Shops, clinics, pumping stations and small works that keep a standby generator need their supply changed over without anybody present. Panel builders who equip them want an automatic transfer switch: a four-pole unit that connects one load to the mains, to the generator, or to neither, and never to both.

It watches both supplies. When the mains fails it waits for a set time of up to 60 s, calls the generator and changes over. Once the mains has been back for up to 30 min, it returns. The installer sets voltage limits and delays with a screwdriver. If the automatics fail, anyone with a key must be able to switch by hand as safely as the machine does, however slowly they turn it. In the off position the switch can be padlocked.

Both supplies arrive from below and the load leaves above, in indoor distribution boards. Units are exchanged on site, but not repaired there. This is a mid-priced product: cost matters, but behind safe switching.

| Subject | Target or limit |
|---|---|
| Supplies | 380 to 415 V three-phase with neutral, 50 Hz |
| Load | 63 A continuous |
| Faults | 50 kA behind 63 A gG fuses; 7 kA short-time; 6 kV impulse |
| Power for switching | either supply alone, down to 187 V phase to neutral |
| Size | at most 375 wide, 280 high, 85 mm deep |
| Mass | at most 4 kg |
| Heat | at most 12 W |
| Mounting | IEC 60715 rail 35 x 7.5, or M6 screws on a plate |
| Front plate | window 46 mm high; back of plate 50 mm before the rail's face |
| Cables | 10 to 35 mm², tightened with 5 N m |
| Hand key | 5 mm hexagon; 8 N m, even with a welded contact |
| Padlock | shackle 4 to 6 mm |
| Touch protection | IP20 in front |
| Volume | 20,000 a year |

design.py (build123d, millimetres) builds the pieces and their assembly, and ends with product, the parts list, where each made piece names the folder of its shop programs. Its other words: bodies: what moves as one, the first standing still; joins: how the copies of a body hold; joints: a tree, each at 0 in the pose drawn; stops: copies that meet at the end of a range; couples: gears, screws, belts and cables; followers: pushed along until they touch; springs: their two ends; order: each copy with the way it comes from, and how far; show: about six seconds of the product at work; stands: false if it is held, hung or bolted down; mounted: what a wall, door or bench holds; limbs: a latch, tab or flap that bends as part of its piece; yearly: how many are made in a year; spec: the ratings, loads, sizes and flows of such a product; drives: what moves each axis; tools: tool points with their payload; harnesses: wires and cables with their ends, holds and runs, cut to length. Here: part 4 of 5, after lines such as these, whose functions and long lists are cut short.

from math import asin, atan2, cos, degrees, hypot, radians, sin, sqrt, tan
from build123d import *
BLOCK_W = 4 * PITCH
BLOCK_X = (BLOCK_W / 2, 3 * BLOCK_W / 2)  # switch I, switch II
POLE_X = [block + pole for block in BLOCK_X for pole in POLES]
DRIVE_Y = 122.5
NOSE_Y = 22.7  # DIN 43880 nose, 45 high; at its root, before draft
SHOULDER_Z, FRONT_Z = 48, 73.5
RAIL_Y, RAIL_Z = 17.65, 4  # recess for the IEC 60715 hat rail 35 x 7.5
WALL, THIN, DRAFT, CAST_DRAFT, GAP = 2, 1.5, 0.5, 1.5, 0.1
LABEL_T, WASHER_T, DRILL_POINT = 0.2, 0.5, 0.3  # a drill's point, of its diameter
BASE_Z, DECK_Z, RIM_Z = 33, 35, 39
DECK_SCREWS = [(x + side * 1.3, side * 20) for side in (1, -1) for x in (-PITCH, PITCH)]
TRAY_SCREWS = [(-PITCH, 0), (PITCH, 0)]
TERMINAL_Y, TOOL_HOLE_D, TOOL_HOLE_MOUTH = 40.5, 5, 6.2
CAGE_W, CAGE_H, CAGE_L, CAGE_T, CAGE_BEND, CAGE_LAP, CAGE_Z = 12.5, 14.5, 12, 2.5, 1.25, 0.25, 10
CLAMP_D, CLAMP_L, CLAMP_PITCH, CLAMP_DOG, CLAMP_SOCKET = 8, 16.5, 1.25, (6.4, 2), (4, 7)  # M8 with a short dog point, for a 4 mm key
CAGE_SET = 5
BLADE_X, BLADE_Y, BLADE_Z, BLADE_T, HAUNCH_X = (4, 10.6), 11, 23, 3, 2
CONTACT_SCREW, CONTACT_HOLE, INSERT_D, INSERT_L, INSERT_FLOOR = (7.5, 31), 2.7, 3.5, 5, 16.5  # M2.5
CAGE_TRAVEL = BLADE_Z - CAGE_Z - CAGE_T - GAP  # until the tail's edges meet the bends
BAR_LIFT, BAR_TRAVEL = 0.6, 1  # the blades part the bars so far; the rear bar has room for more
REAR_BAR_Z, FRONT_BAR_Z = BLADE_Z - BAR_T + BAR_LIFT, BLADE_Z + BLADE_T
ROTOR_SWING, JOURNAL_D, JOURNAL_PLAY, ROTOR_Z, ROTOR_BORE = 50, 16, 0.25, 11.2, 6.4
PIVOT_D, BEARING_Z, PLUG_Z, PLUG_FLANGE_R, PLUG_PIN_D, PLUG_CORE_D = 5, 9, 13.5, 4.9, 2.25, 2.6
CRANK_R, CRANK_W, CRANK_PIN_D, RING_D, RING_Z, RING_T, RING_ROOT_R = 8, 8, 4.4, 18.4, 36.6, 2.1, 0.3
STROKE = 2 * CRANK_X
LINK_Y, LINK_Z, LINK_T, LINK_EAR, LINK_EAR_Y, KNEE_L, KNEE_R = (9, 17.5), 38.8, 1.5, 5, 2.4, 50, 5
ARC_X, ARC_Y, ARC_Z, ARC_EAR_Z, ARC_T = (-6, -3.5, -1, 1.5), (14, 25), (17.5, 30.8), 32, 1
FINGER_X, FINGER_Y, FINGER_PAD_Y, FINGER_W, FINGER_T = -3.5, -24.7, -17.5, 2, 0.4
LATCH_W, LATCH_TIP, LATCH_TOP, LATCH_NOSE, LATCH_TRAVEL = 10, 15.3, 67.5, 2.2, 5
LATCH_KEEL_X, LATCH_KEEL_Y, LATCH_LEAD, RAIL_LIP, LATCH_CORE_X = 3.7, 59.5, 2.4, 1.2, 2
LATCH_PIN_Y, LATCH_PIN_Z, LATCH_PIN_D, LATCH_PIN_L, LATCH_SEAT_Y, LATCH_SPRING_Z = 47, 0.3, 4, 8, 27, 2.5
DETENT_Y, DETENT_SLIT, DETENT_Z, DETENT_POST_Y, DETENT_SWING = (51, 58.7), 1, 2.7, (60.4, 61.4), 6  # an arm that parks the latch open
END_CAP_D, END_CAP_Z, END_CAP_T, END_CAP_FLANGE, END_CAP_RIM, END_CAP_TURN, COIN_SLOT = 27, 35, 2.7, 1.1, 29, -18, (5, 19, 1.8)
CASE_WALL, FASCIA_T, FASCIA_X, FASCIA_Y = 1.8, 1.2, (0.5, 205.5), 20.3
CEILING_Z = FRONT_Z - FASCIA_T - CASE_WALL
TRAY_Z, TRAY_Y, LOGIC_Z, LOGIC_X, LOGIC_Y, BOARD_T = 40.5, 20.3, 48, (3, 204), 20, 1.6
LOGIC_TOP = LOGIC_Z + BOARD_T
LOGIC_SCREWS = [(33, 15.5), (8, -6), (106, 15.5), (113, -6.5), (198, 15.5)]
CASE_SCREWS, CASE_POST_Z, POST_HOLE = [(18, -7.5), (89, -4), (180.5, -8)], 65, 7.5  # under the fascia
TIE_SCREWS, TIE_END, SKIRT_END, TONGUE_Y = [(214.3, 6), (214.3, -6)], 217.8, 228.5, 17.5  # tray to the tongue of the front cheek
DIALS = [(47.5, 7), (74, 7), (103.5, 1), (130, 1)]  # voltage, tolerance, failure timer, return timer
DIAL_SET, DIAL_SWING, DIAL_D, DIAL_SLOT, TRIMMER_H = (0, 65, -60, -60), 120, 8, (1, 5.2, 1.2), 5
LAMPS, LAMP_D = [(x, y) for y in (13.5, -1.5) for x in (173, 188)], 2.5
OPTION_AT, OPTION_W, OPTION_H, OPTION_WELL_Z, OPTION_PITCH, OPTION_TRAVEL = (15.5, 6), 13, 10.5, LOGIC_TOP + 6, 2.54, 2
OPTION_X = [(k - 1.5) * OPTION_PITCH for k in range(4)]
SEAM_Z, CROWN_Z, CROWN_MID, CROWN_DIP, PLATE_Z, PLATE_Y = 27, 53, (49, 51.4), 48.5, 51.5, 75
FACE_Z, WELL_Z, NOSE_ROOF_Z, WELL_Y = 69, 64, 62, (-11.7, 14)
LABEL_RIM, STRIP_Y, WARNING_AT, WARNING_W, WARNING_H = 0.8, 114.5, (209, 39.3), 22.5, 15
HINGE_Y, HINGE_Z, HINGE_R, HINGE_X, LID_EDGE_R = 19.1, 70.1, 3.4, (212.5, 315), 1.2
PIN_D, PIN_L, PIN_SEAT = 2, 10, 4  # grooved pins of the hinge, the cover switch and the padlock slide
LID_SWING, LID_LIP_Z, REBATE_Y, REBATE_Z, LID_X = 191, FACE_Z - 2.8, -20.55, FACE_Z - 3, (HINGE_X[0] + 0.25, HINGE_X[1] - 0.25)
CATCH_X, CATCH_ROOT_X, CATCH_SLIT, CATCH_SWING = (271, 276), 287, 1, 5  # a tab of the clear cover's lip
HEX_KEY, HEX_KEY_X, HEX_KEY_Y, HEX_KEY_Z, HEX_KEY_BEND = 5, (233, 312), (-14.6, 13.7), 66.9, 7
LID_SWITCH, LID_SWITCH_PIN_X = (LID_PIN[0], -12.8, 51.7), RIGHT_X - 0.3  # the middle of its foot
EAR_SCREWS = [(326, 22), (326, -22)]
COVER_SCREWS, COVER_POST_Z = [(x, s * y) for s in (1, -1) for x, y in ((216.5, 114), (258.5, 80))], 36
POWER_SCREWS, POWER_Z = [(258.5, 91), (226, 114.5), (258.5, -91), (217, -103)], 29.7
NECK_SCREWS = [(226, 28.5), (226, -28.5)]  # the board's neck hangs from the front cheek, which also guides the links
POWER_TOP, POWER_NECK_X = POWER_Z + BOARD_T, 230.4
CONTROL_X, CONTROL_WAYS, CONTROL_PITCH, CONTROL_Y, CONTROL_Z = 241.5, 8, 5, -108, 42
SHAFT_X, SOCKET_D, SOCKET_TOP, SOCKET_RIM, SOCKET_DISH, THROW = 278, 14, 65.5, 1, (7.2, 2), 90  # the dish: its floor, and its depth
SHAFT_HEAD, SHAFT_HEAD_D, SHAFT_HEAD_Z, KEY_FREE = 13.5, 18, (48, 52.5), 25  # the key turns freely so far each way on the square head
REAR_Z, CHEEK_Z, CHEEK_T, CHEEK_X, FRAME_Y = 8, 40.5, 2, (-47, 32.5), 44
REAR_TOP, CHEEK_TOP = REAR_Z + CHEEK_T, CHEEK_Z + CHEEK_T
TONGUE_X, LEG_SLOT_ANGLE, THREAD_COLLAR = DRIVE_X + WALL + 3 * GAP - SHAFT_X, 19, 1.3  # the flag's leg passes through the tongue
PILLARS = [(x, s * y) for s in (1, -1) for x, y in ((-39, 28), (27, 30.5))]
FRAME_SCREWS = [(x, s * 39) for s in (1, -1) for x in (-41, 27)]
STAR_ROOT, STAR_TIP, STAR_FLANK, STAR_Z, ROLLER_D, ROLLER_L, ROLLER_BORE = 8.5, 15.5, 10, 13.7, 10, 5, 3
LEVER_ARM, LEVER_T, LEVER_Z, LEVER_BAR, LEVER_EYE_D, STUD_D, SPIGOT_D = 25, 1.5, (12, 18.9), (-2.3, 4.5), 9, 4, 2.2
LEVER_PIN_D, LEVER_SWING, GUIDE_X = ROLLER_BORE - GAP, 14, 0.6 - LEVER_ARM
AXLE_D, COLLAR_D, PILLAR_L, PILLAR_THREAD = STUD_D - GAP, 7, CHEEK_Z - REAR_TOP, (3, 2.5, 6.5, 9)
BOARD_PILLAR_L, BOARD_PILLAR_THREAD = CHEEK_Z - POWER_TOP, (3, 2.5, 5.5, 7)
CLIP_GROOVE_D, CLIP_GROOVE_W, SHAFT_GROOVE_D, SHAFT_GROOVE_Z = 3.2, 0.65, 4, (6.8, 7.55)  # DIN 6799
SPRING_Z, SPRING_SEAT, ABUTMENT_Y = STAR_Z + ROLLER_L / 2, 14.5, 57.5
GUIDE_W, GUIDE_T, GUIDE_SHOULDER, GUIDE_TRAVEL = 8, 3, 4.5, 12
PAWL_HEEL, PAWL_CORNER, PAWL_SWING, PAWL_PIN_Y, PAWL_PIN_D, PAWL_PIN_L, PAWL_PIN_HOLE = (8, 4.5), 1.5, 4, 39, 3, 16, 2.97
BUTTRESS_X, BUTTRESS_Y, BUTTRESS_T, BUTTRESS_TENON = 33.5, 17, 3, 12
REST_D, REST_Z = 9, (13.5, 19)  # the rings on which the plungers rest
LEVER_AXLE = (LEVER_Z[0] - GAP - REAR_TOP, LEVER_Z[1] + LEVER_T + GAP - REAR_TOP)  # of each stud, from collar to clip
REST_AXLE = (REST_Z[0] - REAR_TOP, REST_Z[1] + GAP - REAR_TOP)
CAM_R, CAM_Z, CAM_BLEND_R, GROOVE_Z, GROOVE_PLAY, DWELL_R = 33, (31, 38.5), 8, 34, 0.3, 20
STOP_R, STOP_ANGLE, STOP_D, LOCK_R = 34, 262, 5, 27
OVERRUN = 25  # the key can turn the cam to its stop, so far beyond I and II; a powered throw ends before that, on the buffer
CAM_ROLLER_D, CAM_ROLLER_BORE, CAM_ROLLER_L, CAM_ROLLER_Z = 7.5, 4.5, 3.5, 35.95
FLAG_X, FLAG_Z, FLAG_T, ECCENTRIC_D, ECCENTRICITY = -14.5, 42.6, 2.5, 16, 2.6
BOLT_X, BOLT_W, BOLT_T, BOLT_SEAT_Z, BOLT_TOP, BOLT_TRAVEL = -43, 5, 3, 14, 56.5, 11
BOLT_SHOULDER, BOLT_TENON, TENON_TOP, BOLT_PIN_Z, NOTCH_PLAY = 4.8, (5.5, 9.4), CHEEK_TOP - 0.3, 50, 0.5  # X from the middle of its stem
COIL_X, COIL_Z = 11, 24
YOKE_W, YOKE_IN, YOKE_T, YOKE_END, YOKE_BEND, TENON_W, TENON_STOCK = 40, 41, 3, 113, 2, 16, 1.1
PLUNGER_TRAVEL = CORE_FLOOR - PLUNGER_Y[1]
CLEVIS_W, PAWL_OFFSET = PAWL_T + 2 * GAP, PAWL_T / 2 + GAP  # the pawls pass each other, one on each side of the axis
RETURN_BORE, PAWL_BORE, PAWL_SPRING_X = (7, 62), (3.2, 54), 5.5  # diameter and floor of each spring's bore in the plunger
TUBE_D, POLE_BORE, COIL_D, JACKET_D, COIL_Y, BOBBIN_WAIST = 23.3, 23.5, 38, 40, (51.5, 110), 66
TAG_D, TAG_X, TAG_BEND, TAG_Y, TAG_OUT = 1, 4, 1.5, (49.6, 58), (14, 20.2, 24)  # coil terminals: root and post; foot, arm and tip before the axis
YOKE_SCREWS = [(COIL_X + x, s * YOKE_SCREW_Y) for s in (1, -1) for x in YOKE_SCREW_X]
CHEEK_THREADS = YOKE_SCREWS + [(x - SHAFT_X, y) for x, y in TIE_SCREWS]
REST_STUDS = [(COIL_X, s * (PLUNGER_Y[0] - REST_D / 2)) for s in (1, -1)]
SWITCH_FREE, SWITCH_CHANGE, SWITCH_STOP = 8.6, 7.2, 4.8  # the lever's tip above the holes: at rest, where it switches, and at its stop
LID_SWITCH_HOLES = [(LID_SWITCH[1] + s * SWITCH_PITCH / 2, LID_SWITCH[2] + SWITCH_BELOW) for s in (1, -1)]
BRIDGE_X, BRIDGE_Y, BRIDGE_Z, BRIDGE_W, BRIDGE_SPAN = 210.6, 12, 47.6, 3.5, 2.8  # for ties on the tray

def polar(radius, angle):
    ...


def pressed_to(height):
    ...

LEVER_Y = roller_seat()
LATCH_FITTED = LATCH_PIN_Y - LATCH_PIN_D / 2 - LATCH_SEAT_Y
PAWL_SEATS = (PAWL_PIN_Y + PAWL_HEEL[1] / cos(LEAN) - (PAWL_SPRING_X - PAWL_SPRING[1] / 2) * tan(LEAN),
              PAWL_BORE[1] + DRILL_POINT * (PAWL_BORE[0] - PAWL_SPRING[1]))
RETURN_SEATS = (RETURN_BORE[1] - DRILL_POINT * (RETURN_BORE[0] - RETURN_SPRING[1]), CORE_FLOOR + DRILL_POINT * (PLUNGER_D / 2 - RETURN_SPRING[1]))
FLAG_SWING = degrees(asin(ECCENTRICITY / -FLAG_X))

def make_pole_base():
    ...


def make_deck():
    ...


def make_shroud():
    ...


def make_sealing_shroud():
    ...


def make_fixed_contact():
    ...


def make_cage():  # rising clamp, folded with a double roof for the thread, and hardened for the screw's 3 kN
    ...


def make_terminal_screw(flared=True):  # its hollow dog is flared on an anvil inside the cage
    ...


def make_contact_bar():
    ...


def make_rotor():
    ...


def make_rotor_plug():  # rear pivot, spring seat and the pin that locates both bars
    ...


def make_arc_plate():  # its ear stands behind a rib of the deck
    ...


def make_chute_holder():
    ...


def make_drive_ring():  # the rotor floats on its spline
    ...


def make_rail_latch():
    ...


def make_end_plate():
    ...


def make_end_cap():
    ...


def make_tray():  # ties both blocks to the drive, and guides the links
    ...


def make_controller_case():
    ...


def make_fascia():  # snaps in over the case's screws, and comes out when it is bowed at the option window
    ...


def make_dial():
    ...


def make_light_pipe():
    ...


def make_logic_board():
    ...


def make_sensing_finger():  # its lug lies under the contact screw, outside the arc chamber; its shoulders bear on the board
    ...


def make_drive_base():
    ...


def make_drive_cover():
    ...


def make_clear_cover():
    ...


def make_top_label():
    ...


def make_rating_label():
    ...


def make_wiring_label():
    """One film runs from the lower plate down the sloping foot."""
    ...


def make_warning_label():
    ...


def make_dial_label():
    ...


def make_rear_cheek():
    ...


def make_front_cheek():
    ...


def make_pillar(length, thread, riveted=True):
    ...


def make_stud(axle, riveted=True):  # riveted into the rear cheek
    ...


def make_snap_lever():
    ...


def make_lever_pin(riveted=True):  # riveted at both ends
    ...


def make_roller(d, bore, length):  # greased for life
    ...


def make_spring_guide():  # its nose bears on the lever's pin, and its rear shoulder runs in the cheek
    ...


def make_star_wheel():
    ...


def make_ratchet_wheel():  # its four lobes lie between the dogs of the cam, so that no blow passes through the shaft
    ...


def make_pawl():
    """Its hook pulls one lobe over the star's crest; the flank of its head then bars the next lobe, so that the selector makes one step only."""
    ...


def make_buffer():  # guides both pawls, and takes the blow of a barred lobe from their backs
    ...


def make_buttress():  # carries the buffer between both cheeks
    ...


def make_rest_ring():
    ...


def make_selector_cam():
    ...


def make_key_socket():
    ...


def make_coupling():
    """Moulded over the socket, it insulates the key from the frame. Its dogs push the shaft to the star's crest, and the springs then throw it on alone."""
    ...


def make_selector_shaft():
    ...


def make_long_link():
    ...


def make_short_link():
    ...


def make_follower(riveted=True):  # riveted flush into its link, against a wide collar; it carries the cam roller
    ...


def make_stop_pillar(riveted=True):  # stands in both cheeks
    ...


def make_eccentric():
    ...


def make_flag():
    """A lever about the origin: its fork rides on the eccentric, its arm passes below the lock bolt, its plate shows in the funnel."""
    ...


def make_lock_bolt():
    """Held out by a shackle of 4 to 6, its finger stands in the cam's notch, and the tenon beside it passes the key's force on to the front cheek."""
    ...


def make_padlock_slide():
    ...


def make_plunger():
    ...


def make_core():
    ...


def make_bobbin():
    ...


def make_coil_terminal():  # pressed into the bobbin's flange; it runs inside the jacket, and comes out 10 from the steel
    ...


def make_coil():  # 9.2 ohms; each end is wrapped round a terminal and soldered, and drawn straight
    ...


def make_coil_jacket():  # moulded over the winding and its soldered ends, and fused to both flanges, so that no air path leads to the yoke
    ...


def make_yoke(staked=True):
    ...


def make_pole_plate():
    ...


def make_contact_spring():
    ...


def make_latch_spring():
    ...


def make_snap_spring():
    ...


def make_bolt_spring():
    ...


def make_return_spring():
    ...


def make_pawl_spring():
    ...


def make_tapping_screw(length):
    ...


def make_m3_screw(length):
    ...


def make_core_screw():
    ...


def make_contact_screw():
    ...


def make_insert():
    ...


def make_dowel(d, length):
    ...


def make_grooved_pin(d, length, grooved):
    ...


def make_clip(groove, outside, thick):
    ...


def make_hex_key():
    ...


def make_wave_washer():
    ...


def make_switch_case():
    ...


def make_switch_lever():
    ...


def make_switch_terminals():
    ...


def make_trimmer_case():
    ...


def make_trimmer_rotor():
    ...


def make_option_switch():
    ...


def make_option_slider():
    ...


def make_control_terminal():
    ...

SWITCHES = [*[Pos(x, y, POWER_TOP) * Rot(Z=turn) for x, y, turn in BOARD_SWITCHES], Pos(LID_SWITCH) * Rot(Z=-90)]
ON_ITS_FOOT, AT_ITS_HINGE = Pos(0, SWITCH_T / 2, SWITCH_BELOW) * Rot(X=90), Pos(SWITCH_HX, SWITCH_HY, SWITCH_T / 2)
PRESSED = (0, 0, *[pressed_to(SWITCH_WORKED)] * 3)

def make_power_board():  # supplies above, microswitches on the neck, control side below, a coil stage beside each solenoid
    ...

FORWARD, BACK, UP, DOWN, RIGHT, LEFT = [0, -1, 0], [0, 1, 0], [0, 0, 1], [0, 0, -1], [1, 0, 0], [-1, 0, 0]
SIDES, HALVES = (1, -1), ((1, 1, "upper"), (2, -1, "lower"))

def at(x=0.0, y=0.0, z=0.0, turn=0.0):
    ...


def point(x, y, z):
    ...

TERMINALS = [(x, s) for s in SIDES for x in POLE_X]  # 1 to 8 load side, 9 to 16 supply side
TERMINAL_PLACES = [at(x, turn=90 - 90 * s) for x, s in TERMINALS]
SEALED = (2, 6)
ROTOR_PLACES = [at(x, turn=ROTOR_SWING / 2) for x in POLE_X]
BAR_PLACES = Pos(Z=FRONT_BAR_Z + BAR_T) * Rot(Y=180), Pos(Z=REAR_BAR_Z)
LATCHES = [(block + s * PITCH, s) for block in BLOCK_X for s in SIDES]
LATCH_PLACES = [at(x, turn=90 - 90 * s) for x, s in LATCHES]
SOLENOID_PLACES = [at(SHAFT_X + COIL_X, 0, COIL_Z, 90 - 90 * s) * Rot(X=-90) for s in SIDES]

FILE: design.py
PLUNGER_PLACES = [at(SHAFT_X + COIL_X, 0, COIL_Z) * Rot(X=-90 * s) for s in SIDES]
GUIDE_PLACES = [at(SHAFT_X + GUIDE_X, s * LEVER_Y, SPRING_Z, 90 - 90 * s) * Rot(X=-90) for s in SIDES]
SWITCH_LEVER_PLACES = [at() * place * ON_ITS_FOOT * AT_ITS_HINGE * Rot(Z=-turn) * AT_ITS_HINGE.inverse() for place, turn in zip(SWITCHES, PRESSED)]

if __name__ == "__main__":
    pole_base, deck, shroud, sealing_shroud = make_pole_base(), make_deck(), make_shroud(), make_sealing_shroud()
    fixed_contact, cage, terminal_screw, contact_bar = make_fixed_contact(), make_cage(), make_terminal_screw(), make_contact_bar()
    rotor, rotor_plug, contact_spring, drive_ring = make_rotor(), make_rotor_plug(), make_contact_spring(), make_drive_ring()
    arc_plate, chute_holder, contact_screw, insert = make_arc_plate(), make_chute_holder(), make_contact_screw(), make_insert()
    rail_latch, latch_spring, latch_pin = make_rail_latch(), make_latch_spring(), make_grooved_pin(LATCH_PIN_D, LATCH_PIN_L, (4, 7.5))
    dial, trimmer_case, trimmer_rotor, light_pipe = make_dial(), make_trimmer_case(), make_trimmer_rotor(), make_light_pipe()
    sensing_finger, option_slider, warning_label = make_sensing_finger(), make_option_slider(), make_warning_label()
    pillar, board_pillar = make_pillar(PILLAR_L, PILLAR_THREAD), make_pillar(BOARD_PILLAR_L, BOARD_PILLAR_THREAD)

    roller, cam_roller = make_roller(ROLLER_D, ROLLER_BORE, ROLLER_L), make_roller(CAM_ROLLER_D, CAM_ROLLER_BORE, CAM_ROLLER_L)
    lever_stud, snap_lever, lever_pin = make_stud(LEVER_AXLE), make_snap_lever(), make_lever_pin()
    spring_guide, snap_spring, follower, wave_washer = make_spring_guide(), make_snap_spring(), make_follower(), make_wave_washer()
    plunger, core, bobbin, coil, yoke, pole_plate = make_plunger(), make_core(), make_bobbin(), make_coil(), make_yoke(), make_pole_plate()
    coil_jacket, coil_terminal, switch_case, switch_lever = make_coil_jacket(), make_coil_terminal(), make_switch_case(), make_switch_lever()
    switch_terminals, stud_clip = make_switch_terminals(), make_clip(CLIP_GROOVE_D, 7, 0.6)
    grooved_pin, pawl_pin = make_grooved_pin(PIN_D, PIN_L, (0.3, PIN_SEAT - GAP)), make_dowel(PAWL_PIN_D, PAWL_PIN_L)
    pawl, pawl_spring, return_spring, rest_stud, rest_ring = make_pawl(), make_pawl_spring(), make_return_spring(), make_stud(REST_AXLE), make_rest_ring()
    short_screw, case_screw, long_screw = make_tapping_screw(8), make_tapping_screw(9.5), make_tapping_screw(16)
    cheek_screw, tie_screw, core_screw = make_m3_screw(6), make_m3_screw(5), make_core_screw()

    assembly = Compound(children=[
        at() * make_drive_base(),  # Drive base-1
        *[at(x) * pole_base for x in BLOCK_X],  # Pole base
        *[at(x) * deck for x in BLOCK_X],  # Deck
        *[at(block + x, y, DECK_Z) * case_screw for block in BLOCK_X for x, y in DECK_SCREWS],  # Deck screw
        *[place * shroud for k, place in enumerate(TERMINAL_PLACES) if k not in SEALED],  # Shroud
        *[TERMINAL_PLACES[k] * sealing_shroud for k in SEALED],  # Sealing shroud
        *[place * Pos(Z=BLADE_Z) * fixed_contact for place in TERMINAL_PLACES],  # Fixed contact
        *[place * Pos(*CONTACT_SCREW, BLADE_Z) * insert for place in TERMINAL_PLACES],  # Contact insert
        *[place * Pos(*CONTACT_SCREW, FRONT_BAR_Z + FINGER_T * (s < 0)) * contact_screw for place, (x, s) in zip(TERMINAL_PLACES, TERMINALS)],  # Contact screw
        *[place * Pos(0, TERMINAL_Y, CAGE_Z + CAGE_SET) * cage for place in TERMINAL_PLACES],  # Terminal cage
        *[place * Pos(0, TERMINAL_Y, FRONT_BAR_Z + CLAMP_L) * terminal_screw for place in TERMINAL_PLACES],  # Terminal screw
        *[place * chute_holder for place in TERMINAL_PLACES],  # Chute holder
        *[place * Pos(x, 0) * arc_plate for place in TERMINAL_PLACES for x in ARC_X],  # Arc plate
        *[place * rotor for place in ROTOR_PLACES],  # Rotor
        *[place * rotor_plug for place in ROTOR_PLACES],  # Rotor plug
        *[place * window * contact_bar for window in BAR_PLACES for place in ROTOR_PLACES],  # Contact bar
        *[place * Pos(Z=PLUG_Z) * contact_spring for place in ROTOR_PLACES],  # Contact spring
        *[at(x, 0, RING_Z, ROTOR_SWING / 2 + 180 * (x > BLOCK_W)) * drive_ring for x in POLE_X],  # Drive ring
        *[place * rail_latch for place in LATCH_PLACES],  # Rail latch
        *[place * Pos(0, LATCH_SEAT_Y, LATCH_SPRING_Z) * Rot(X=-90) * latch_spring for place in LATCH_PLACES],  # Latch spring
        *[place * Pos(0, LATCH_PIN_Y, LATCH_PIN_Z) * latch_pin for place in LATCH_PLACES],  # Latch pin
        at() * make_end_plate(),  # End plate-1
        at(GAP, 0, END_CAP_Z) * Rot(Y=-90) * Rot(Z=END_CAP_TURN) * make_end_cap(),  # End cap-1
        at() * make_tray(),  # Tray-1
        *[at(block + x, y, TRAY_Z + THIN) * long_screw for block in BLOCK_X for x, y in TRAY_SCREWS],  # Tray screw
        *[at(x, y, CHEEK_TOP + THIN) * wave_washer for x, y in TIE_SCREWS],  # Tie washer
        *[at(x, y, CHEEK_TOP + THIN + WASHER_T) * tie_screw for x, y in TIE_SCREWS],  # Tie screw
        at(z=LOGIC_Z) * make_logic_board(),  # Logic board-1
        *[at(x, y, LOGIC_TOP) * short_screw for x, y in LOGIC_SCREWS],  # Logic screw
        *[at(x + FINGER_X) * sensing_finger for x in POLE_X],  # Sensing finger
        *[at(x, y, LOGIC_TOP) * trimmer_case for x, y in DIALS],  # Trimmer case
        *[at(x, y, LOGIC_TOP, turn) * trimmer_rotor for (x, y), turn in zip(DIALS, DIAL_SET)],  # Trimmer rotor
        *[at(x, y, 0, turn) * dial for (x, y), turn in zip(DIALS, DIAL_SET)],  # Dial
        at(*OPTION_AT, LOGIC_TOP) * make_option_switch(),  # Option switch-1
        *[at(*OPTION_AT, LOGIC_TOP) * Pos(x, OPTION_TRAVEL / 2) * option_slider for x in OPTION_X],  # Option slider
        at() * make_controller_case(),  # Controller case-1
        *[at(x, y) * light_pipe for x, y in LAMPS],  # Light pipe
        *[at(x, y, CASE_POST_Z + WALL) * case_screw for x, y in CASE_SCREWS],  # Case screw
        at(z=FRONT_Z - FASCIA_T) * make_fascia(),  # Fascia-1
        at(z=POWER_Z) * make_power_board(),  # Power board-1
        *[at(x, y, POWER_TOP) * case_screw for x, y in POWER_SCREWS],  # Board screw
        at(CONTROL_X) * make_control_terminal(),  # Control terminal-1
        *[at() * place * ON_ITS_FOOT * switch_case for place in SWITCHES],  # Microswitch case
        *[at() * place * ON_ITS_FOOT * switch_terminals for place in SWITCHES],  # Microswitch terminals
        *[place * switch_lever for place in SWITCH_LEVER_PLACES],  # Microswitch lever
        at(SHAFT_X, 0, REAR_Z) * make_rear_cheek(),  # Rear cheek-1
        *[at(SHAFT_X + x, y, REAR_TOP) * short_screw for x, y in FRAME_SCREWS],  # Frame screw
        *[at(SHAFT_X + x, y, REAR_TOP) * pillar for x, y in PILLARS],  # Pillar
        at(SHAFT_X, 0, CHEEK_Z) * make_front_cheek(),  # Front cheek-1
        *[at(SHAFT_X + x, y, CHEEK_TOP) * cheek_screw for x, y in PILLARS],  # Cheek screw
        *[at(x, y, CHEEK_Z) * Rot(X=180) * board_pillar for x, y in NECK_SCREWS],  # Board pillar
        *[at(x, y, POWER_Z) * Rot(X=180) * cheek_screw for x, y in NECK_SCREWS],  # Neck screw
        at(SHAFT_X, 0, REAR_TOP) * Pos(*polar(STOP_R, STOP_ANGLE)) * make_stop_pillar(),  # Stop pillar-1
        at(SHAFT_X) * make_selector_shaft(),  # Selector shaft-1
        at(SHAFT_X) * make_coupling(),  # Coupling-1
        at(SHAFT_X) * make_key_socket(),  # Key socket-1
        at(SHAFT_X, 0, SHAFT_GROOVE_Z[0]) * make_clip(SHAFT_GROOVE_D, 9, 0.7),  # Shaft clip-1
        at(SHAFT_X) * make_star_wheel(),  # Star wheel-1
        at(SHAFT_X) * make_ratchet_wheel(),  # Ratchet wheel-1
        at(SHAFT_X) * make_selector_cam(),  # Selector cam-1
        at(SHAFT_X) * make_eccentric(),  # Eccentric-1
        at(SHAFT_X + FLAG_X) * make_flag(),  # Flag-1
        *[at(SHAFT_X + LEVER_ARM, s * LEVER_Y, REAR_TOP) * lever_stud for s in SIDES],  # Lever stud
        *[at(SHAFT_X + x, y, REAR_TOP) * rest_stud for x, y in REST_STUDS],  # Rest stud
        *[at(SHAFT_X + x, y) * rest_ring for x, y in REST_STUDS],  # Rest ring
        *[at(SHAFT_X, s * LEVER_Y, z + LEVER_T * (s < 0)) * Rot(X=90 - 90 * s) * snap_lever for s in SIDES for z in LEVER_Z],  # Snap lever
        *[at(SHAFT_X - x, s * LEVER_Y, SPRING_Z) * lever_pin for s in SIDES for x in (0, LEVER_ARM)],  # Lever pin
        *[at(SHAFT_X, s * LEVER_Y, SPRING_Z) * roller for s in SIDES],  # Roller
        *[at(SHAFT_X + LEVER_ARM, s * LEVER_Y, LEVER_Z[1] + LEVER_T + GAP) * stud_clip for s in SIDES],  # Stud clip
        *[at(SHAFT_X + x, y, REST_Z[1] + GAP) * stud_clip for x, y in REST_STUDS],  # Stud clip
        *[place * spring_guide for place in GUIDE_PLACES],  # Spring guide
        *[place * Pos(Z=SPRING_SEAT) * snap_spring for place in GUIDE_PLACES],  # Snap spring
        at(SHAFT_X, 0, LINK_Z) * make_long_link(),  # Long link-1
        at(SHAFT_X, 0, LINK_Z) * make_short_link(),  # Short link-1
        *[at(SHAFT_X + s * DWELL_R) * follower for s in SIDES],  # Follower
        *[at(SHAFT_X + s * DWELL_R, 0, CAM_ROLLER_Z) * cam_roller for s in SIDES],  # Cam roller
        at(SHAFT_X + BOLT_X) * make_lock_bolt(),  # Lock bolt-1
        at(SHAFT_X + BOLT_X, 0, BOLT_SEAT_Z) * make_bolt_spring(),  # Bolt spring-1
        at(SHAFT_X + BOLT_X) * make_padlock_slide(),  # Padlock slide-1
        at(SHAFT_X + BOLT_X, -BOLT_T / 2 - THIN, BOLT_PIN_Z) * Rot(X=-90) * grooved_pin,  # Slide pin-1
        at(SHAFT_X + BUTTRESS_X) * make_buttress(),  # Buttress-1
        at(SHAFT_X, 0, COIL_Z) * make_buffer(),  # Buffer-1
        *[place * plunger for place in PLUNGER_PLACES],  # Solenoid plunger
        *[place * Pos(0, PAWL_PIN_L / 2, PAWL_PIN_Y) * Rot(X=90) * pawl_pin for place in PLUNGER_PLACES],  # Pawl pin
        *[place * Pos(0, PAWL_OFFSET, PAWL_PIN_Y) * Rot(X=90) * Rot(Z=-PAWL_SWING) * pawl for place in PLUNGER_PLACES],  # Pawl
        *[place * Pos(PAWL_SPRING_X, PAWL_OFFSET, PAWL_SEATS[0]) * pawl_spring for place in PLUNGER_PLACES],  # Pawl spring
        *[place * Pos(Z=RETURN_SEATS[0]) * return_spring for place in PLUNGER_PLACES],  # Return spring
        *[place * yoke for place in SOLENOID_PLACES],  # Yoke
        *[place * pole_plate for place in SOLENOID_PLACES],  # Pole plate
        *[place * core for place in SOLENOID_PLACES],  # Solenoid core
        *[place * bobbin for place in SOLENOID_PLACES],  # Bobbin
        *[place * coil for place in SOLENOID_PLACES],  # Solenoid coil
        *[place * Pos(s * TAG_X, 0) * coil_terminal for place in SOLENOID_PLACES for s in SIDES],  # Coil terminal
        *[place * coil_jacket for place in SOLENOID_PLACES],  # Coil jacket
        *[place * Pos(Z=YOKE_END + YOKE_T) * core_screw for place in SOLENOID_PLACES],  # Core screw
        *[at(SHAFT_X + x, y, CHEEK_TOP + YOKE_T) * cheek_screw for x, y in YOKE_SCREWS],  # Yoke screw
        at() * make_drive_cover(),  # Drive cover-1
        *[at(x, y, COVER_POST_Z - WALL) * Rot(X=180) * case_screw for x, y in COVER_SCREWS],  # Cover screw
        *[at(x, y, SEAM_Z + WALL) * case_screw for x, y in EAR_SCREWS],  # Cover screw
        at() * make_clear_cover(),  # Clear cover-1
        *[at(x, HINGE_Y, HINGE_Z) * Rot(Y=90 * s) * Pos(Z=-PIN_SEAT) * grooved_pin for x, s in zip(HINGE_X, SIDES)],  # Hinge pin
        *[at(LID_SWITCH_PIN_X, y, z) * Rot(Y=-90) * grooved_pin for y, z in LID_SWITCH_HOLES],  # Switch pin
        at(z=HEX_KEY_Z) * make_hex_key(),  # Hexagon key-1
        at(0, DRIVE_Y - GAP) * Rot(X=90) * Pos(Z=-LABEL_T) * make_top_label(),  # Top label-1
        at(z=PLATE_Z) * make_rating_label(),  # Rating label-1
        at() * make_wiring_label(),  # Wiring label-1
        *[at(WARNING_AT[0], s * WARNING_AT[1], SHOULDER_Z) * warning_label for s in SIDES],  # Warning label
        at(SHAFT_X, 0, WELL_Z) * make_dial_label(),  # Dial label-1
    ])


# ==== Product

LIGHT, DARK, FILM, YELLOW = "#d3dbda plastic", "#36474b plastic", "#1d2c2f plastic", "#e0c722 plastic"
MICROSWITCH = "long-travel detector microswitch with lever, changeover, 8.4 x 4.2, 30 V 0.1 A, PCB"
POLE_NUMBERS, TERMINAL_NUMBERS = range(1, 9), range(1, 17)
SHROUDS = [f"Sealing shroud-{SEALED.index(k) + 1}" if k in SEALED else f"Shroud-{k + 1 - sum(j < k for j in SEALED)}" for k in range(16)]
LABELS = ["Top label-1", "Rating label-1", "Wiring label-1", "Warning label-1", "Warning label-2", "Dial label-1"]


def copies(name, count, group=1):
    """The names of the group's copies, where each group has so many."""
    return [f"{name}-{(group - 1) * count + k + 1}" for k in range(count)]


def made(material, finish, *names, **more):
    return {name: {"folder": name.lower().replace(" ", "_"), "material": material, "finish": finish, **more} for name in names}


def bought(what, *names, **more):
    return {name: {"bought": what, **more} for name in names}


def tapped(d, pitch, places, mouth, end):
    return [{"male": False, "d": d, "pitch": pitch, "from": [x, y, mouth], "to": [x, y, end]} for x, y in places]


pieces = {
    **made("PA6-GF30 V0", LIGHT, "Pole base", "Deck"),
    **made("PC V0", LIGHT, "Shroud", "Sealing shroud", "End plate", "Drive base", "Drive cover"),
    **made("PC V0", DARK, "Controller case", "Tray"),
    **made("PC", "#cbd2d2 plastic", "Fascia"),
    **made("PC", "clear", "Clear cover"),
    **made("PC", "#151c1d plastic", "Light pipe"),  # smoked
    **made("PA6", "#dde0d2 plastic", "End cap"),
    **made("PA6-GF30 V0", "#e6e0cc plastic", "Rotor", "Rotor plug", "Chute holder"),
    **made("PA6-GF30", "black plastic", "Padlock slide", "Coupling"),
    **made("PBT-GF30 V0", "black plastic", "Bobbin", "Coil jacket"),
    **made("acetal (POM)", YELLOW, "Rail latch"),
    **made("PA6", YELLOW, "Flag"),
    **made("acetal (POM)", "black plastic", "Dial"),
    **made("acetal (POM)", "white plastic", "Eccentric"),
    **made("polyester film", FILM, "Rating label", "Wiring label", "Warning label", "Dial label"),
    **made("polyester film", FILM, "Top label", flexible=True),  # follows the draft on both sides of the seam; drawn flat
    **made("copper ETP", "silver-plated", "Fixed contact", "Contact bar"),
    **made("phosphor bronze", "phosphor bronze", "Sensing finger"),
    **made("copper winding", "copper", "Solenoid coil"),
    **made("brass C260", "tin-plated", "Coil terminal"),
    **made("zinc", "zinc", "Drive ring"),
    **made("steel DC01", "zinc steel", "Arc plate", "Rear cheek", "Snap lever", "Spring guide", "Pole plate"),
    **made("structural steel S355", "zinc steel", "Lock bolt", "Buttress"),
    **made("alloy steel 42CrMo4", "zinc steel", "Long link", "Short link"),
    **made("steel DC01", "zinc steel", "Yoke", set=True),
    **made("steel DC01", "zinc steel", "Terminal cage",
           threads=tapped(CLAMP_D, CLAMP_PITCH, [(0, 0)], 3 * CAGE_T + CAGE_H + CAGE_LAP, CAGE_T + CAGE_H)),
    **made("steel DC01", "zinc steel", "Front cheek", threads=tapped(3, 0.5, CHEEK_THREADS, CHEEK_T, -THREAD_COLLAR)),
    **made("cold-heading steel C10C", "zinc steel", "Pillar", "Board pillar", "Stop pillar", "Lever stud", "Rest stud", "Lever pin", "Follower", set=True),
    **made("case-hardening steel 16MnCr5", "steel", "Roller", "Cam roller"),
    **made("case-hardening steel 16MnCr5", "blackened steel", "Pawl"),
    **made("rubber PU", "#b5772a rubber", "Buffer", "Rest ring"),  # 95 Shore A
    **made("bolt steel 23MnB4", "nickel", "Selector shaft", "Key socket"),
    **made("cold-heading steel C10C", "blackened steel", "Terminal screw", set=True,
           threads=[{"male": True, "d": CLAMP_D, "pitch": CLAMP_PITCH, "from": [0, 0, 0], "to": [0, 0, CLAMP_DOG[1] - CLAMP_L]}]),
    **made("free-cutting steel 11SMnPb30", "nickel", "Solenoid plunger", "Solenoid core"),
    **made("sintered steel", "blackened steel", "Star wheel", "Ratchet wheel", "Selector cam"),
    **made("spring steel", "steel", "Contact spring", "Latch spring", "Snap spring", "Bolt spring", "Return spring", "Pawl spring"),
    **made("FR4", "green", "Logic board", "Power board"),
    **bought("ISO7045 M2.5x8", "Contact screw"),
    **bought("INSERT M2.5x5", "Contact insert"),
    **bought("TAPPING 2.9x8", "Logic screw", "Frame screw"),
    **bought("TAPPING 2.9x9.5", "Deck screw", "Case screw", "Board screw", "Cover screw"),
    **bought("TAPPING 2.9x16", "Tray screw"),
    **bought("ISO7045 M3x5", "Tie screw"),
    **bought("DIN137 M3", "Tie washer"),
    **bought("ISO7045 M3x6", "Cheek screw", "Yoke screw", "Neck screw"),
    **bought("ISO7045 M4x8", "Core screw"),
    **bought("grooved pin 4 x 8, half-length grooves, steel, ISO 8745", "Latch pin", material="mild steel", finish="zinc steel", grams=0.76),
    **bought("hardened dowel pin 3 m6 x 16, steel, ISO 8734", "Pawl pin", material="hardened steel, 60 HRC", finish="ground steel", grams=0.89),
    **bought("grooved pin 2 x 10, half-length grooves, steel, ISO 8745", "Hinge pin", "Switch pin", "Slide pin",
             material="mild steel", finish="zinc steel", grams=0.24),
    **bought("DIN6799 3.2", "Stud clip"),
    **bought("DIN6799 4", "Shaft clip"),
    **bought("hexagon key ISO 2936, 5 across flats", "Hexagon key", material="steel", finish="nickel", grams=18),
    **bought("push-in terminal block, 8 poles, pcb 5.00 mm, 2.5 mm2, 300 V, 10 A", "Control terminal", material="PA6", finish="#b4c4bf plastic", grams=14),
    **bought(MICROSWITCH, "Microswitch case", material="pbt", finish="black plastic", grams=0.22),
    **bought(MICROSWITCH, "Microswitch terminals", material="brass", finish="silver-plated", grams=0.02),
    **bought(MICROSWITCH, "Microswitch lever", material="acetal (POM)", finish="white plastic", grams=0.02),
    **bought("trimmer potentiometer 10 mm, 10k linear, 0.15 W", "Trimmer case", material="pbt", finish="black plastic", grams=0.5),
    **bought("trimmer potentiometer 10 mm, 10k linear, 0.15 W", "Trimmer rotor", material="pbt", finish="white plastic", grams=0.1),
    **bought("DIP switch 4-way, 2.54 pitch, 24 V 25 mA", "Option switch", material="pbt", finish="#8a1428 plastic", grams=0.7),
    **bought("DIP switch 4-way, 2.54 pitch, 24 V 25 mA", "Option slider", material="pbt", finish="white plastic", grams=0.01),
}

bodies, joins, joints, stops, couples, followers, springs, limbs = {"frame": ["Drive base-1"]}, [], [], [], [], [], [], []


def joint(name, kind, carried, place, axis, travel=None, on="frame", **more):
    bodies[name] = carried
    joints.append({"name": name, "type": kind, "on": on, "moves": name, "at": place, "axis": axis, **({"range": sorted(travel)} if travel else {}), **more})


def stop(name, values, *between):
    stops.extend({"joint": name, "at": value, "between": list(between)} for value in values)


def join(how, host, *guests):
    joins.extend([guest, host, how] for guest in guests)


def pawls_ride(*on, **how):
    followers.extend({"joint": f"{side} pawl", "between": [f"Pawl-{n}", *on], **how} for n, s, side in HALVES)


# Selector: -90 closes switch I, +90 switch II. The key turns it, or a pawl pulls it on.
SELECTOR_ENDS = (-THROW - OVERRUN, THROW + OVERRUN)
joint("selector", "hinge", ["Selector shaft-1", "Star wheel-1", "Ratchet wheel-1", "Selector cam-1", "Eccentric-1", "Shaft clip-1"],
      point(SHAFT_X, 0, CHEEK_Z), FORWARD, SELECTOR_ENDS, holds_by=["Roller-1", "Star wheel-1"])
stop("selector", SELECTOR_ENDS, "Selector cam-1", "Stop pillar-1")
joint("key", "hinge", ["Coupling-1", "Key socket-1"], point(SHAFT_X, 0, SHAFT_HEAD_Z[0] - 1), FORWARD, (-KEY_FREE, KEY_FREE), on="selector")
stop("key", (-KEY_FREE, KEY_FREE), "Coupling-1", "Selector shaft-1")

# The upper solenoid steps toward II, the lower toward I
for n, s, side in HALVES:
    plunger, pawl, x, z = f"{side} plunger", f"{side} pawl", SHAFT_X + COIL_X, COIL_Z - s * PAWL_OFFSET
    joint(plunger, "slide", [f"Solenoid plunger-{n}", f"Pawl pin-{n}"], point(x, s * BOBBIN_WAIST, COIL_Z), [0, 0, s], (0, PLUNGER_TRAVEL))
    stop(plunger, [0], f"Solenoid plunger-{n}", f"Rest ring-{n}")
    stop(plunger, [PLUNGER_TRAVEL], f"Solenoid plunger-{n}", f"Solenoid core-{n}")
    near, far = [point(x, s * y, COIL_Z) for y in RETURN_SEATS]
    springs.append({"copy": f"Return spring-{n}", "from": [plunger, near], "to": ["frame", far]})
    joint(pawl, "hinge", [f"Pawl-{n}"], point(x, s * PAWL_PIN_Y, z), [0, -s, 0], (0, PAWL_SWING), on=plunger)
    stop(pawl, [0], f"Pawl-{n}", f"Solenoid plunger-{n}")
    stop(pawl, [PAWL_SWING], f"Pawl-{n}", "Buffer-1")
    near, far = [point(x + PAWL_SPRING_X, s * y, z) for y in PAWL_SEATS]
    springs.append({"copy": f"Pawl spring-{n}", "from": [pawl, near], "to": [plunger, far]})
    join("press", f"Solenoid plunger-{n}", f"Pawl pin-{n}")
    join("stake", f"Pole plate-{n}", f"Yoke-{n}")
    join("glue", f"Solenoid coil-{n}", f"Bobbin-{n}")  # bonded by the impregnating varnish
    join("press", f"Bobbin-{n}", *copies("Coil terminal", 2, n))
    join("solder", f"Solenoid coil-{n}", *copies("Coil terminal", 2, n))
    join("overmould", f"Coil jacket-{n}", f"Solenoid coil-{n}", f"Bobbin-{n}", *copies("Coil terminal", 2, n))

# A dog lifts the pawl while its hook pulls a lobe on; the next lobe pushes it aside, and its spring lays it back
pawls_ride("Selector cam-1", pushed=True)
followers.append({"joint": "selector", "between": ["Ratchet wheel-1", "Pawl-1", "Pawl-2"], "pushed": True})
pawls_ride("Ratchet wheel-1", pushed=True)
pawls_ride("Selector cam-1", "Ratchet wheel-1", toward=-1)

joint("flag", "hinge", ["Flag-1"], point(SHAFT_X + FLAG_X, 0, CHEEK_TOP), FORWARD, (-FLAG_SWING, FLAG_SWING))
followers.append({"joint": "flag", "between": ["Flag-1", "Eccentric-1"], "pushed": True})

# Star, rollers and pins are greased. Each guide rocks a little in its abutment
for n, s, side in HALVES:
    lever, guide = f"{side} snap lever", f"{side} spring guide"
    seat, abutment = [point(SHAFT_X + GUIDE_X, s * y, SPRING_Z) for y in (LEVER_Y + SPRING_SEAT, ABUTMENT_Y)]
    joint(lever, "hinge", [*copies("Snap lever", 2, n), *copies("Lever pin", 2, n)],
          point(SHAFT_X + LEVER_ARM, s * LEVER_Y, SPRING_Z), [0, s, 0], (0, LEVER_SWING))
    joint(f"{side} roller", "hinge", [f"Roller-{n}"], point(SHAFT_X, s * LEVER_Y, SPRING_Z), FORWARD, on=lever)
    followers.append({"joint": lever, "between": [f"Roller-{n}", "Star wheel-1"], "toward": -1})
    joint(guide, "slide", [f"Spring guide-{n}"], seat, [0, 0, s], (0, GUIDE_TRAVEL))
    followers.append({"joint": guide, "between": [f"Spring guide-{n}", f"Lever pin-{2 * n}"], "toward": -1})
    springs.append({"copy": f"Snap spring-{n}", "from": [guide, seat], "to": ["frame", abutment]})
    for plate in copies("Snap lever", 2, n):
        join("stake", plate, *copies("Lever pin", 2, n))

# Each link turns the four rotors of its block by their crank pins; the bars grip the greased blades with 16 N
for block, s, name, strip in ((1, 1, "link I", "Long link-1"), (2, -1, "link II", "Short link-1")):
    joint(name, "slide", [strip, f"Follower-{block}"], point(SHAFT_X + s * DWELL_R, 0, LINK_Z), [s, 0, 0], (0, STROKE))
    joint(f"cam roller {block}", "hinge", [f"Cam roller-{block}"], point(SHAFT_X + s * DWELL_R, 0, CAM_ROLLER_Z), FORWARD, on=name)
    followers.append({"joint": name, "between": [f"Cam roller-{block}", "Selector cam-1"], "pushed": True})
    stop(name, (0, STROKE), f"Follower-{block}", "Front cheek-1")
    join("stake", strip, f"Follower-{block}")
    for n in POLE_NUMBERS[4 * block - 4:4 * block]:
        x = POLE_X[n - 1]
        joint(f"rotor {n}", "hinge", [f"Rotor-{n}", f"Rotor plug-{n}", f"Contact bar-{n}", f"Drive ring-{n}"], point(x, 0, BASE_Z), BACK, (0, ROTOR_SWING))
        followers.append({"joint": f"rotor {n}", "between": [f"Drive ring-{n}", strip], "pushed": True})
        joint(f"rear bar {n}", "slide", [f"Contact bar-{n + 8}"], point(x, 0, REAR_BAR_Z), BACK, (0, BAR_TRAVEL), on=f"rotor {n}")
        followers.append({"joint": f"rear bar {n}", "between": [f"Contact bar-{n + 8}", f"Fixed contact-{n}"], "toward": -1})
        springs.append({"copy": f"Contact spring-{n}", "from": [f"rotor {n}", point(x, 0, PLUG_Z)], "to": [f"rear bar {n}", point(x, 0, REAR_BAR_Z)]})
        join("weld", f"Rotor-{n}", f"Rotor plug-{n}")  # ultrasonically, against the spring; the shear joint is drawn as welded

# The screw bears on the contact and draws its cage up; the couple names the cage as the driver
for n, (x, s) in zip(TERMINAL_NUMBERS, TERMINALS):
    base, place = f"Pole base-{1 + (x > BLOCK_W)}", point(x, s * TERMINAL_Y, FRONT_BAR_Z)
    joint(f"terminal screw {n}", "hinge", [f"Terminal screw-{n}"], place, BACK)
    joint(f"cage {n}", "slide", [f"Terminal cage-{n}"], place, FORWARD, (-CAGE_SET, CAGE_TRAVEL - CAGE_SET),
          holds_by=[f"Terminal screw-{n}", f"Terminal cage-{n}"])
    couples.append({"follows": f"terminal screw {n}", "drive": f"cage {n}", "ratio": 360 / CLAMP_PITCH, "between": [f"Terminal screw-{n}", f"Terminal cage-{n}"]})
    stop(f"cage {n}", [-CAGE_SET], f"Terminal cage-{n}", base)
    stop(f"cage {n}", [CAGE_TRAVEL - CAGE_SET], f"Terminal cage-{n}", f"Fixed contact-{n}")
    join("press", f"Chute holder-{n}", *copies("Arc plate", 4, n))
    join("snap", base, SHROUDS[n - 1])
    join("press", base, f"Contact insert-{n}")

for n, (x, s) in enumerate(LATCHES, 1):
    name, detent, base = f"rail latch {n}", f"latch detent {n}", f"Pole base-{(n + 1) // 2}"
    seat, pin = [point(x, s * y, LATCH_SPRING_Z) for y in (LATCH_SEAT_Y, LATCH_SEAT_Y + LATCH_FITTED)]
    joint(name, "slide", [f"Rail latch-{n}"], seat, [0, 0, s], (0, LATCH_TRAVEL))
    stop(name, (0, LATCH_TRAVEL), f"Rail latch-{n}", f"Latch pin-{n}")
    springs.append({"copy": f"Latch spring-{n}", "from": [name, seat], "to": ["frame", pin]})
    join("press", base, f"Latch pin-{n}")
    arm = [[LATCH_KEEL_X - DETENT_SLIT / 2, DETENT_Y[0] + GAP, 0], [LATCH_W, DETENT_Y[1] + DETENT_SLIT / 2, RAIL_Z]]
    limbs.append({"name": detent, "of": f"Rail latch-{n}", "box": arm, "at": point(x + s * (LATCH_KEEL_X + LATCH_W / 2) / 2, s * DETENT_Y[0], DETENT_Z),
                  "axis": FORWARD, "range": [0, DETENT_SWING]})
    followers.append({"joint": detent, "between": [detent, base], "toward": -1})

for n, (place, turn, x) in enumerate(zip(DIALS, DIAL_SET, OPTION_X), 1):
    ends = (-DIAL_SWING - turn, DIAL_SWING - turn)
    joint(f"dial {n}", "hinge", [f"Dial-{n}", f"Trimmer rotor-{n}"], point(*place, CEILING_Z), FORWARD, ends, holds_by=[f"Trimmer rotor-{n}", f"Trimmer case-{n}"])
    stop(f"dial {n}", ends, f"Dial-{n}", "Controller case-1")
    join("press", f"Trimmer rotor-{n}", f"Dial-{n}")
    joint(f"option {n}", "slide", [f"Option slider-{n}"], point(OPTION_AT[0] + x, OPTION_AT[1], LOGIC_TOP + 4), DOWN, (0, OPTION_TRAVEL),
          holds_by=[f"Option slider-{n}", "Option switch-1"])
    stop(f"option {n}", (0, OPTION_TRAVEL), f"Option slider-{n}", "Option switch-1")

joint("clear cover", "hinge", ["Clear cover-1"], point(HINGE_X[0], HINGE_Y, HINGE_Z), LEFT, (0, LID_SWING), holds_by=["cover catch", "Drive cover-1"])
stop("clear cover", (0, LID_SWING), "Clear cover-1", "Drive cover-1")
limbs.append({"name": "cover catch", "of": "Clear cover-1",
              "box": [[CATCH_X[0] - CATCH_SLIT / 2, -NOSE_Y, REBATE_Z], [CATCH_ROOT_X - 0.5, REBATE_Y + 0.3, FRONT_Z + 1]],
              "at": point(CATCH_ROOT_X, 1 - NOSE_Y, HINGE_Z), "axis": FORWARD, "range": [0, CATCH_SWING]})
followers.append({"joint": "cover catch", "between": ["cover catch", "Drive cover-1"], "toward": -1})
joint("padlock slide", "slide", ["Lock bolt-1", "Padlock slide-1", "Slide pin-1"], point(SHAFT_X + BOLT_X, 0, CHEEK_Z), FORWARD, (0, BOLT_TRAVEL),
      after={"clear cover": LID_SWING})
stop("padlock slide", [0], "Lock bolt-1", "Rear cheek-1")
stop("padlock slide", [BOLT_TRAVEL], "Lock bolt-1", "Front cheek-1")
springs.append({"copy": "Bolt spring-1", "from": ["padlock slide", point(SHAFT_X + BOLT_X, 0, BOLT_SEAT_Z)], "to": ["frame", point(SHAFT_X + BOLT_X, 0, CHEEK_Z)]})

SENSED = (("switch I", "Long link-1"), ("switch II", "Short link-1"), ("zero", "Flag-1"), ("padlock", "Padlock slide-1"), ("cover", "Clear cover-1"))
for n, ((what, by), place, turn) in enumerate(zip(SENSED, SWITCHES, PRESSED), 1):
    hinge = (at() * place * ON_ITS_FOOT * AT_ITS_HINGE).z_axis
    joint(f"{what} sensor", "hinge", [f"Microswitch lever-{n}"], list(hinge.position), [-round(way) for way in hinge.direction],
          (-turn, pressed_to(SWITCH_STOP) - turn))
    followers.append({"joint": f"{what} sensor", "between": [f"Microswitch lever-{n}", by], "toward": -1})

join("stake", "Rear cheek-1", *copies("Pillar", 4), *copies("Lever stud", 2), *copies("Rest stud", 2), "Stop pillar-1")
join("stake", "Front cheek-1", *copies("Board pillar", 2))
join("overmould", "Coupling-1", "Key socket-1")
join("snap", "Buttress-1", "Buffer-1")
join("press", "Slide pin-1", "Lock bolt-1", "Padlock slide-1")
join("press", "Drive cover-1", *copies("Hinge pin", 2), *copies("Switch pin", 2))
join("press", "Microswitch case-5", *copies("Switch pin", 2))
join("weld", "Controller case-1", *copies("Light pipe", 4))  # ultrasonically, at the flange
join("snap", "Drive cover-1", "Hexagon key-1")  # it is taken from its clip to turn the selector; it has no joint
join("snap", "Pole base-1", "End plate-1")
join("solder", "Logic board-1", *copies("Sensing finger", 8), *copies("Trimmer case", 4), "Option switch-1")
join("solder", "Power board-1", *copies("Microswitch terminals", 4), "Control terminal-1")
join("snap", "Controller case-1", "Fascia-1")
join("glue", "Drive cover-1", *LABELS)
join("glue", "Drive base-1", "Top label-1")

# Thread lock on the screws that the solenoids shake
joins += [[screw, "Front cheek-1", "glue"] for screw in copies("Yoke screw", 4)]
for screw, thread, count in (("Cheek screw", "Pillar", 4), ("Neck screw", "Board pillar", 2), ("Core screw", "Solenoid core", 2),
                             ("Contact screw", "Contact insert", 16)):
    joins += [[*pair, "glue"] for pair in zip(copies(screw, count), copies(thread, count))]


def put(*names, way=FORWARD, travel=60):
    return {"put": list(names), "from": way, "travel": travel}


def group(name, first, *steps):
    return {"group": name, "steps": [{"put": [first]}, *steps]}


def block_steps(block):
    numbers = POLE_NUMBERS[4 * block - 4:4 * block]
    ends = [(n + 8 * (s < 0), s) for n in numbers for s in SIDES]
    along_bar = [-sin(radians(ROTOR_SWING / 2)), 0, cos(radians(ROTOR_SWING / 2))]
    latches = (2 * block - 1, 2 * block)
    return [
        *[group(f"terminal {n}", f"Terminal cage-{n}", put(f"Terminal screw-{n}"), put(f"Fixed contact-{n}", way=[0, 0, -s])) for n, s in ends],
        *[group(f"chute {n}", f"Chute holder-{n}", put(*copies("Arc plate", 4, n), way=[0, 0, -s])) for n, s in ends],
        *[group(f"rotor {n}", f"Rotor-{n}", put(f"Contact bar-{n}", f"Contact bar-{n + 8}", way=along_bar),
                put(f"Contact spring-{n}", way=BACK), put(f"Rotor plug-{n}", way=BACK)) for n in numbers],
        *[group(f"latch {n}", f"Rail latch-{n}", put(f"Latch spring-{n}")) for n in latches],
        group(f"block {block}", f"Pole base-{block}", put(*[f"Contact insert-{n}" for n, s in ends]),
              *[put(f"@terminal {n}") for n, s in ends], put(*[f"Contact screw-{n}" for n in numbers]),
              *[put(f"@rotor {n}", f"@chute {n}", f"@chute {n + 8}") for n in numbers],
              put(f"Deck-{block}"), put(*copies("Deck screw", 4, block)), put(*copies("Drive ring", 4, block)),
              put(*[SHROUDS[n - 1] for n in numbers]),
              put(f"@latch {latches[0]}", way=UP), put(f"@latch {latches[1]}", way=DOWN), put(*copies("Latch pin", 2, block), way=BACK)),
    ]


def half_drive_steps(n, outward, inward):
    return [
        group(f"lever {n}", f"Snap lever-{2 * n - 1}", put(*copies("Lever pin", 2, n)), put(f"Roller-{n}"), put(f"Snap lever-{2 * n}")),
        group(f"spring {n}", f"Spring guide-{n}", put(f"Snap spring-{n}", way=outward)),
        group(f"plunger {n}", f"Solenoid plunger-{n}", put(f"Pawl spring-{n}", way=inward), put(f"Pawl-{n}", way=inward), put(f"Pawl pin-{n}"),
              put(f"Return spring-{n}", way=outward)),
        group(f"solenoid {n}", f"Bobbin-{n}", {"put": [f"Solenoid coil-{n}"], "in_place": "wound"}, put(*copies("Coil terminal", 2, n)),
              put(f"Coil jacket-{n}", way=outward, travel=70),  # the wound bobbin lies in its mould
              put(f"Solenoid core-{n}", way=outward), put(f"Pole plate-{n}", way=inward), put(f"Yoke-{n}", way=outward, travel=90),
              put(f"Core screw-{n}", way=outward)),
    ]


def detent_steps(n, s):
    """The guide's tail goes through its abutment; the lever is then swung out against its nose."""
    swing = {"at": point(SHAFT_X + LEVER_ARM, s * LEVER_Y, SPRING_Z), "axis": [0, s, 0], "angle": -4}
    return [{"put": [f"@spring {n}"], "path": [[0, 0, -3 * s], [0, -60, 0]]}, {**put(f"@lever {n}"), "turn": swing}]


def switch(n):
    return f"Microswitch case-{n}", f"Microswitch lever-{n}", f"Microswitch terminals-{n}"


order = [
    *block_steps(1), *block_steps(2), *half_drive_steps(1, UP, DOWN), *half_drive_steps(2, DOWN, UP),
    group("buffer", "Buttress-1", put("Buffer-1", way=LEFT)),
    group("link I", "Long link-1", put("Follower-1", way=BACK)),
    group("link II", "Short link-1", put("Follower-2", way=BACK)),
    group("power board", "Power board-1", *[put(*switch(n)) for n in range(1, 5)], put("Control terminal-1")),
    group("key socket", "Key socket-1", put("Coupling-1", way=BACK)),  # the socket lies in the mould
    group("front cheek", "Front cheek-1", put(*copies("Board pillar", 2), way=BACK)),
    group("mechanism", "Rear cheek-1", put(*copies("Pillar", 4), *copies("Lever stud", 2), *copies("Rest stud", 2), "Stop pillar-1"),
          put(*copies("Rest ring", 2)), *detent_steps(1, 1), *detent_steps(2, -1), put("Star wheel-1"), put(*copies("Stud clip", 4), way=LEFT, travel=7),
          put("@buffer"), put("@plunger 1", way=UP, travel=80), put("@plunger 2", way=DOWN, travel=80), put("Ratchet wheel-1"),
          put("Lock bolt-1"), put("Bolt spring-1"), put("Selector cam-1"), put(*copies("Cam roller", 2)), put("@link I"), put("@link II"),
          put("@front cheek"), put(*copies("Cheek screw", 4)),
          put("@solenoid 1", way=UP, travel=70), put("@solenoid 2", way=DOWN, travel=70), put(*copies("Yoke screw", 4)),
          put("Flag-1"), put("Eccentric-1"), put("Selector shaft-1"), put("Shaft clip-1", way=LEFT, travel=10),
          put("Padlock slide-1"), put("Slide pin-1", way=DOWN),
          {"put": ["@power board"], "path": [[0, 3, 0], [-60, 0, 0]]}, put(*copies("Neck screw", 2), way=BACK)),
    group("logic board", "Logic board-1", *[put(f"Trimmer case-{n}", f"Trimmer rotor-{n}") for n in range(1, 5)],
          put("Option switch-1", *copies("Option slider", 4)), put(*copies("Sensing finger", 8), way=BACK), put(*copies("Dial", 4))),
    group("controller case", "Controller case-1", put(*copies("Light pipe", 4), way=BACK)),
    group("end plate", "End plate-1", put("End cap-1", way=RIGHT)),
    group("drive cover", "Drive cover-1", put(*switch(5), way=BACK), put(*copies("Switch pin", 2), way=RIGHT), put("Dial label-1"), put("Hexagon key-1"),
          {"put": ["Clear cover-1"], "path": [[0, 0, -0.45], [0, -60, 0]]},
          put("Hinge pin-1", way=LEFT), put("Hinge pin-2", way=RIGHT)),
    {"put": ["Drive base-1"]}, put("@block 2"), put("@block 1", way=BACK), put("@end plate", way=BACK),
    put("@mechanism"), put(*copies("Frame screw", 4), *copies("Board screw", 4)), put("@key socket"),
    put("Tray-1"), put(*copies("Tie washer", 2)), put(*copies("Tray screw", 4), *copies("Tie screw", 2)),
    put("@logic board"), put(*copies("Contact screw", 8, 2)), put(*copies("Logic screw", 5)), put(*SHROUDS[8:]),
    put("@drive cover"), put(*copies("Cover screw", 4), way=BACK), put(*copies("Cover screw", 2, 3)),
    put("@controller case"), put(*copies("Case screw", 3)), put("Fascia-1"),
    put("Top label-1", way=UP), put("Rating label-1", "Wiring label-1", *copies("Warning label", 2)),
]


# ==== Wiring


def led(*places):
    return [point(*place) for place in places]


def plug(board, reference, **more):
    return {"board": f"{board} board-1", "ref": reference, **more}


def tie(side, bundle):
    return {"tie": "Tray-1", "at": point(BRIDGE_X, side * BRIDGE_Y, BRIDGE_Z + bundle / 2 + GAP), "along": RIGHT}
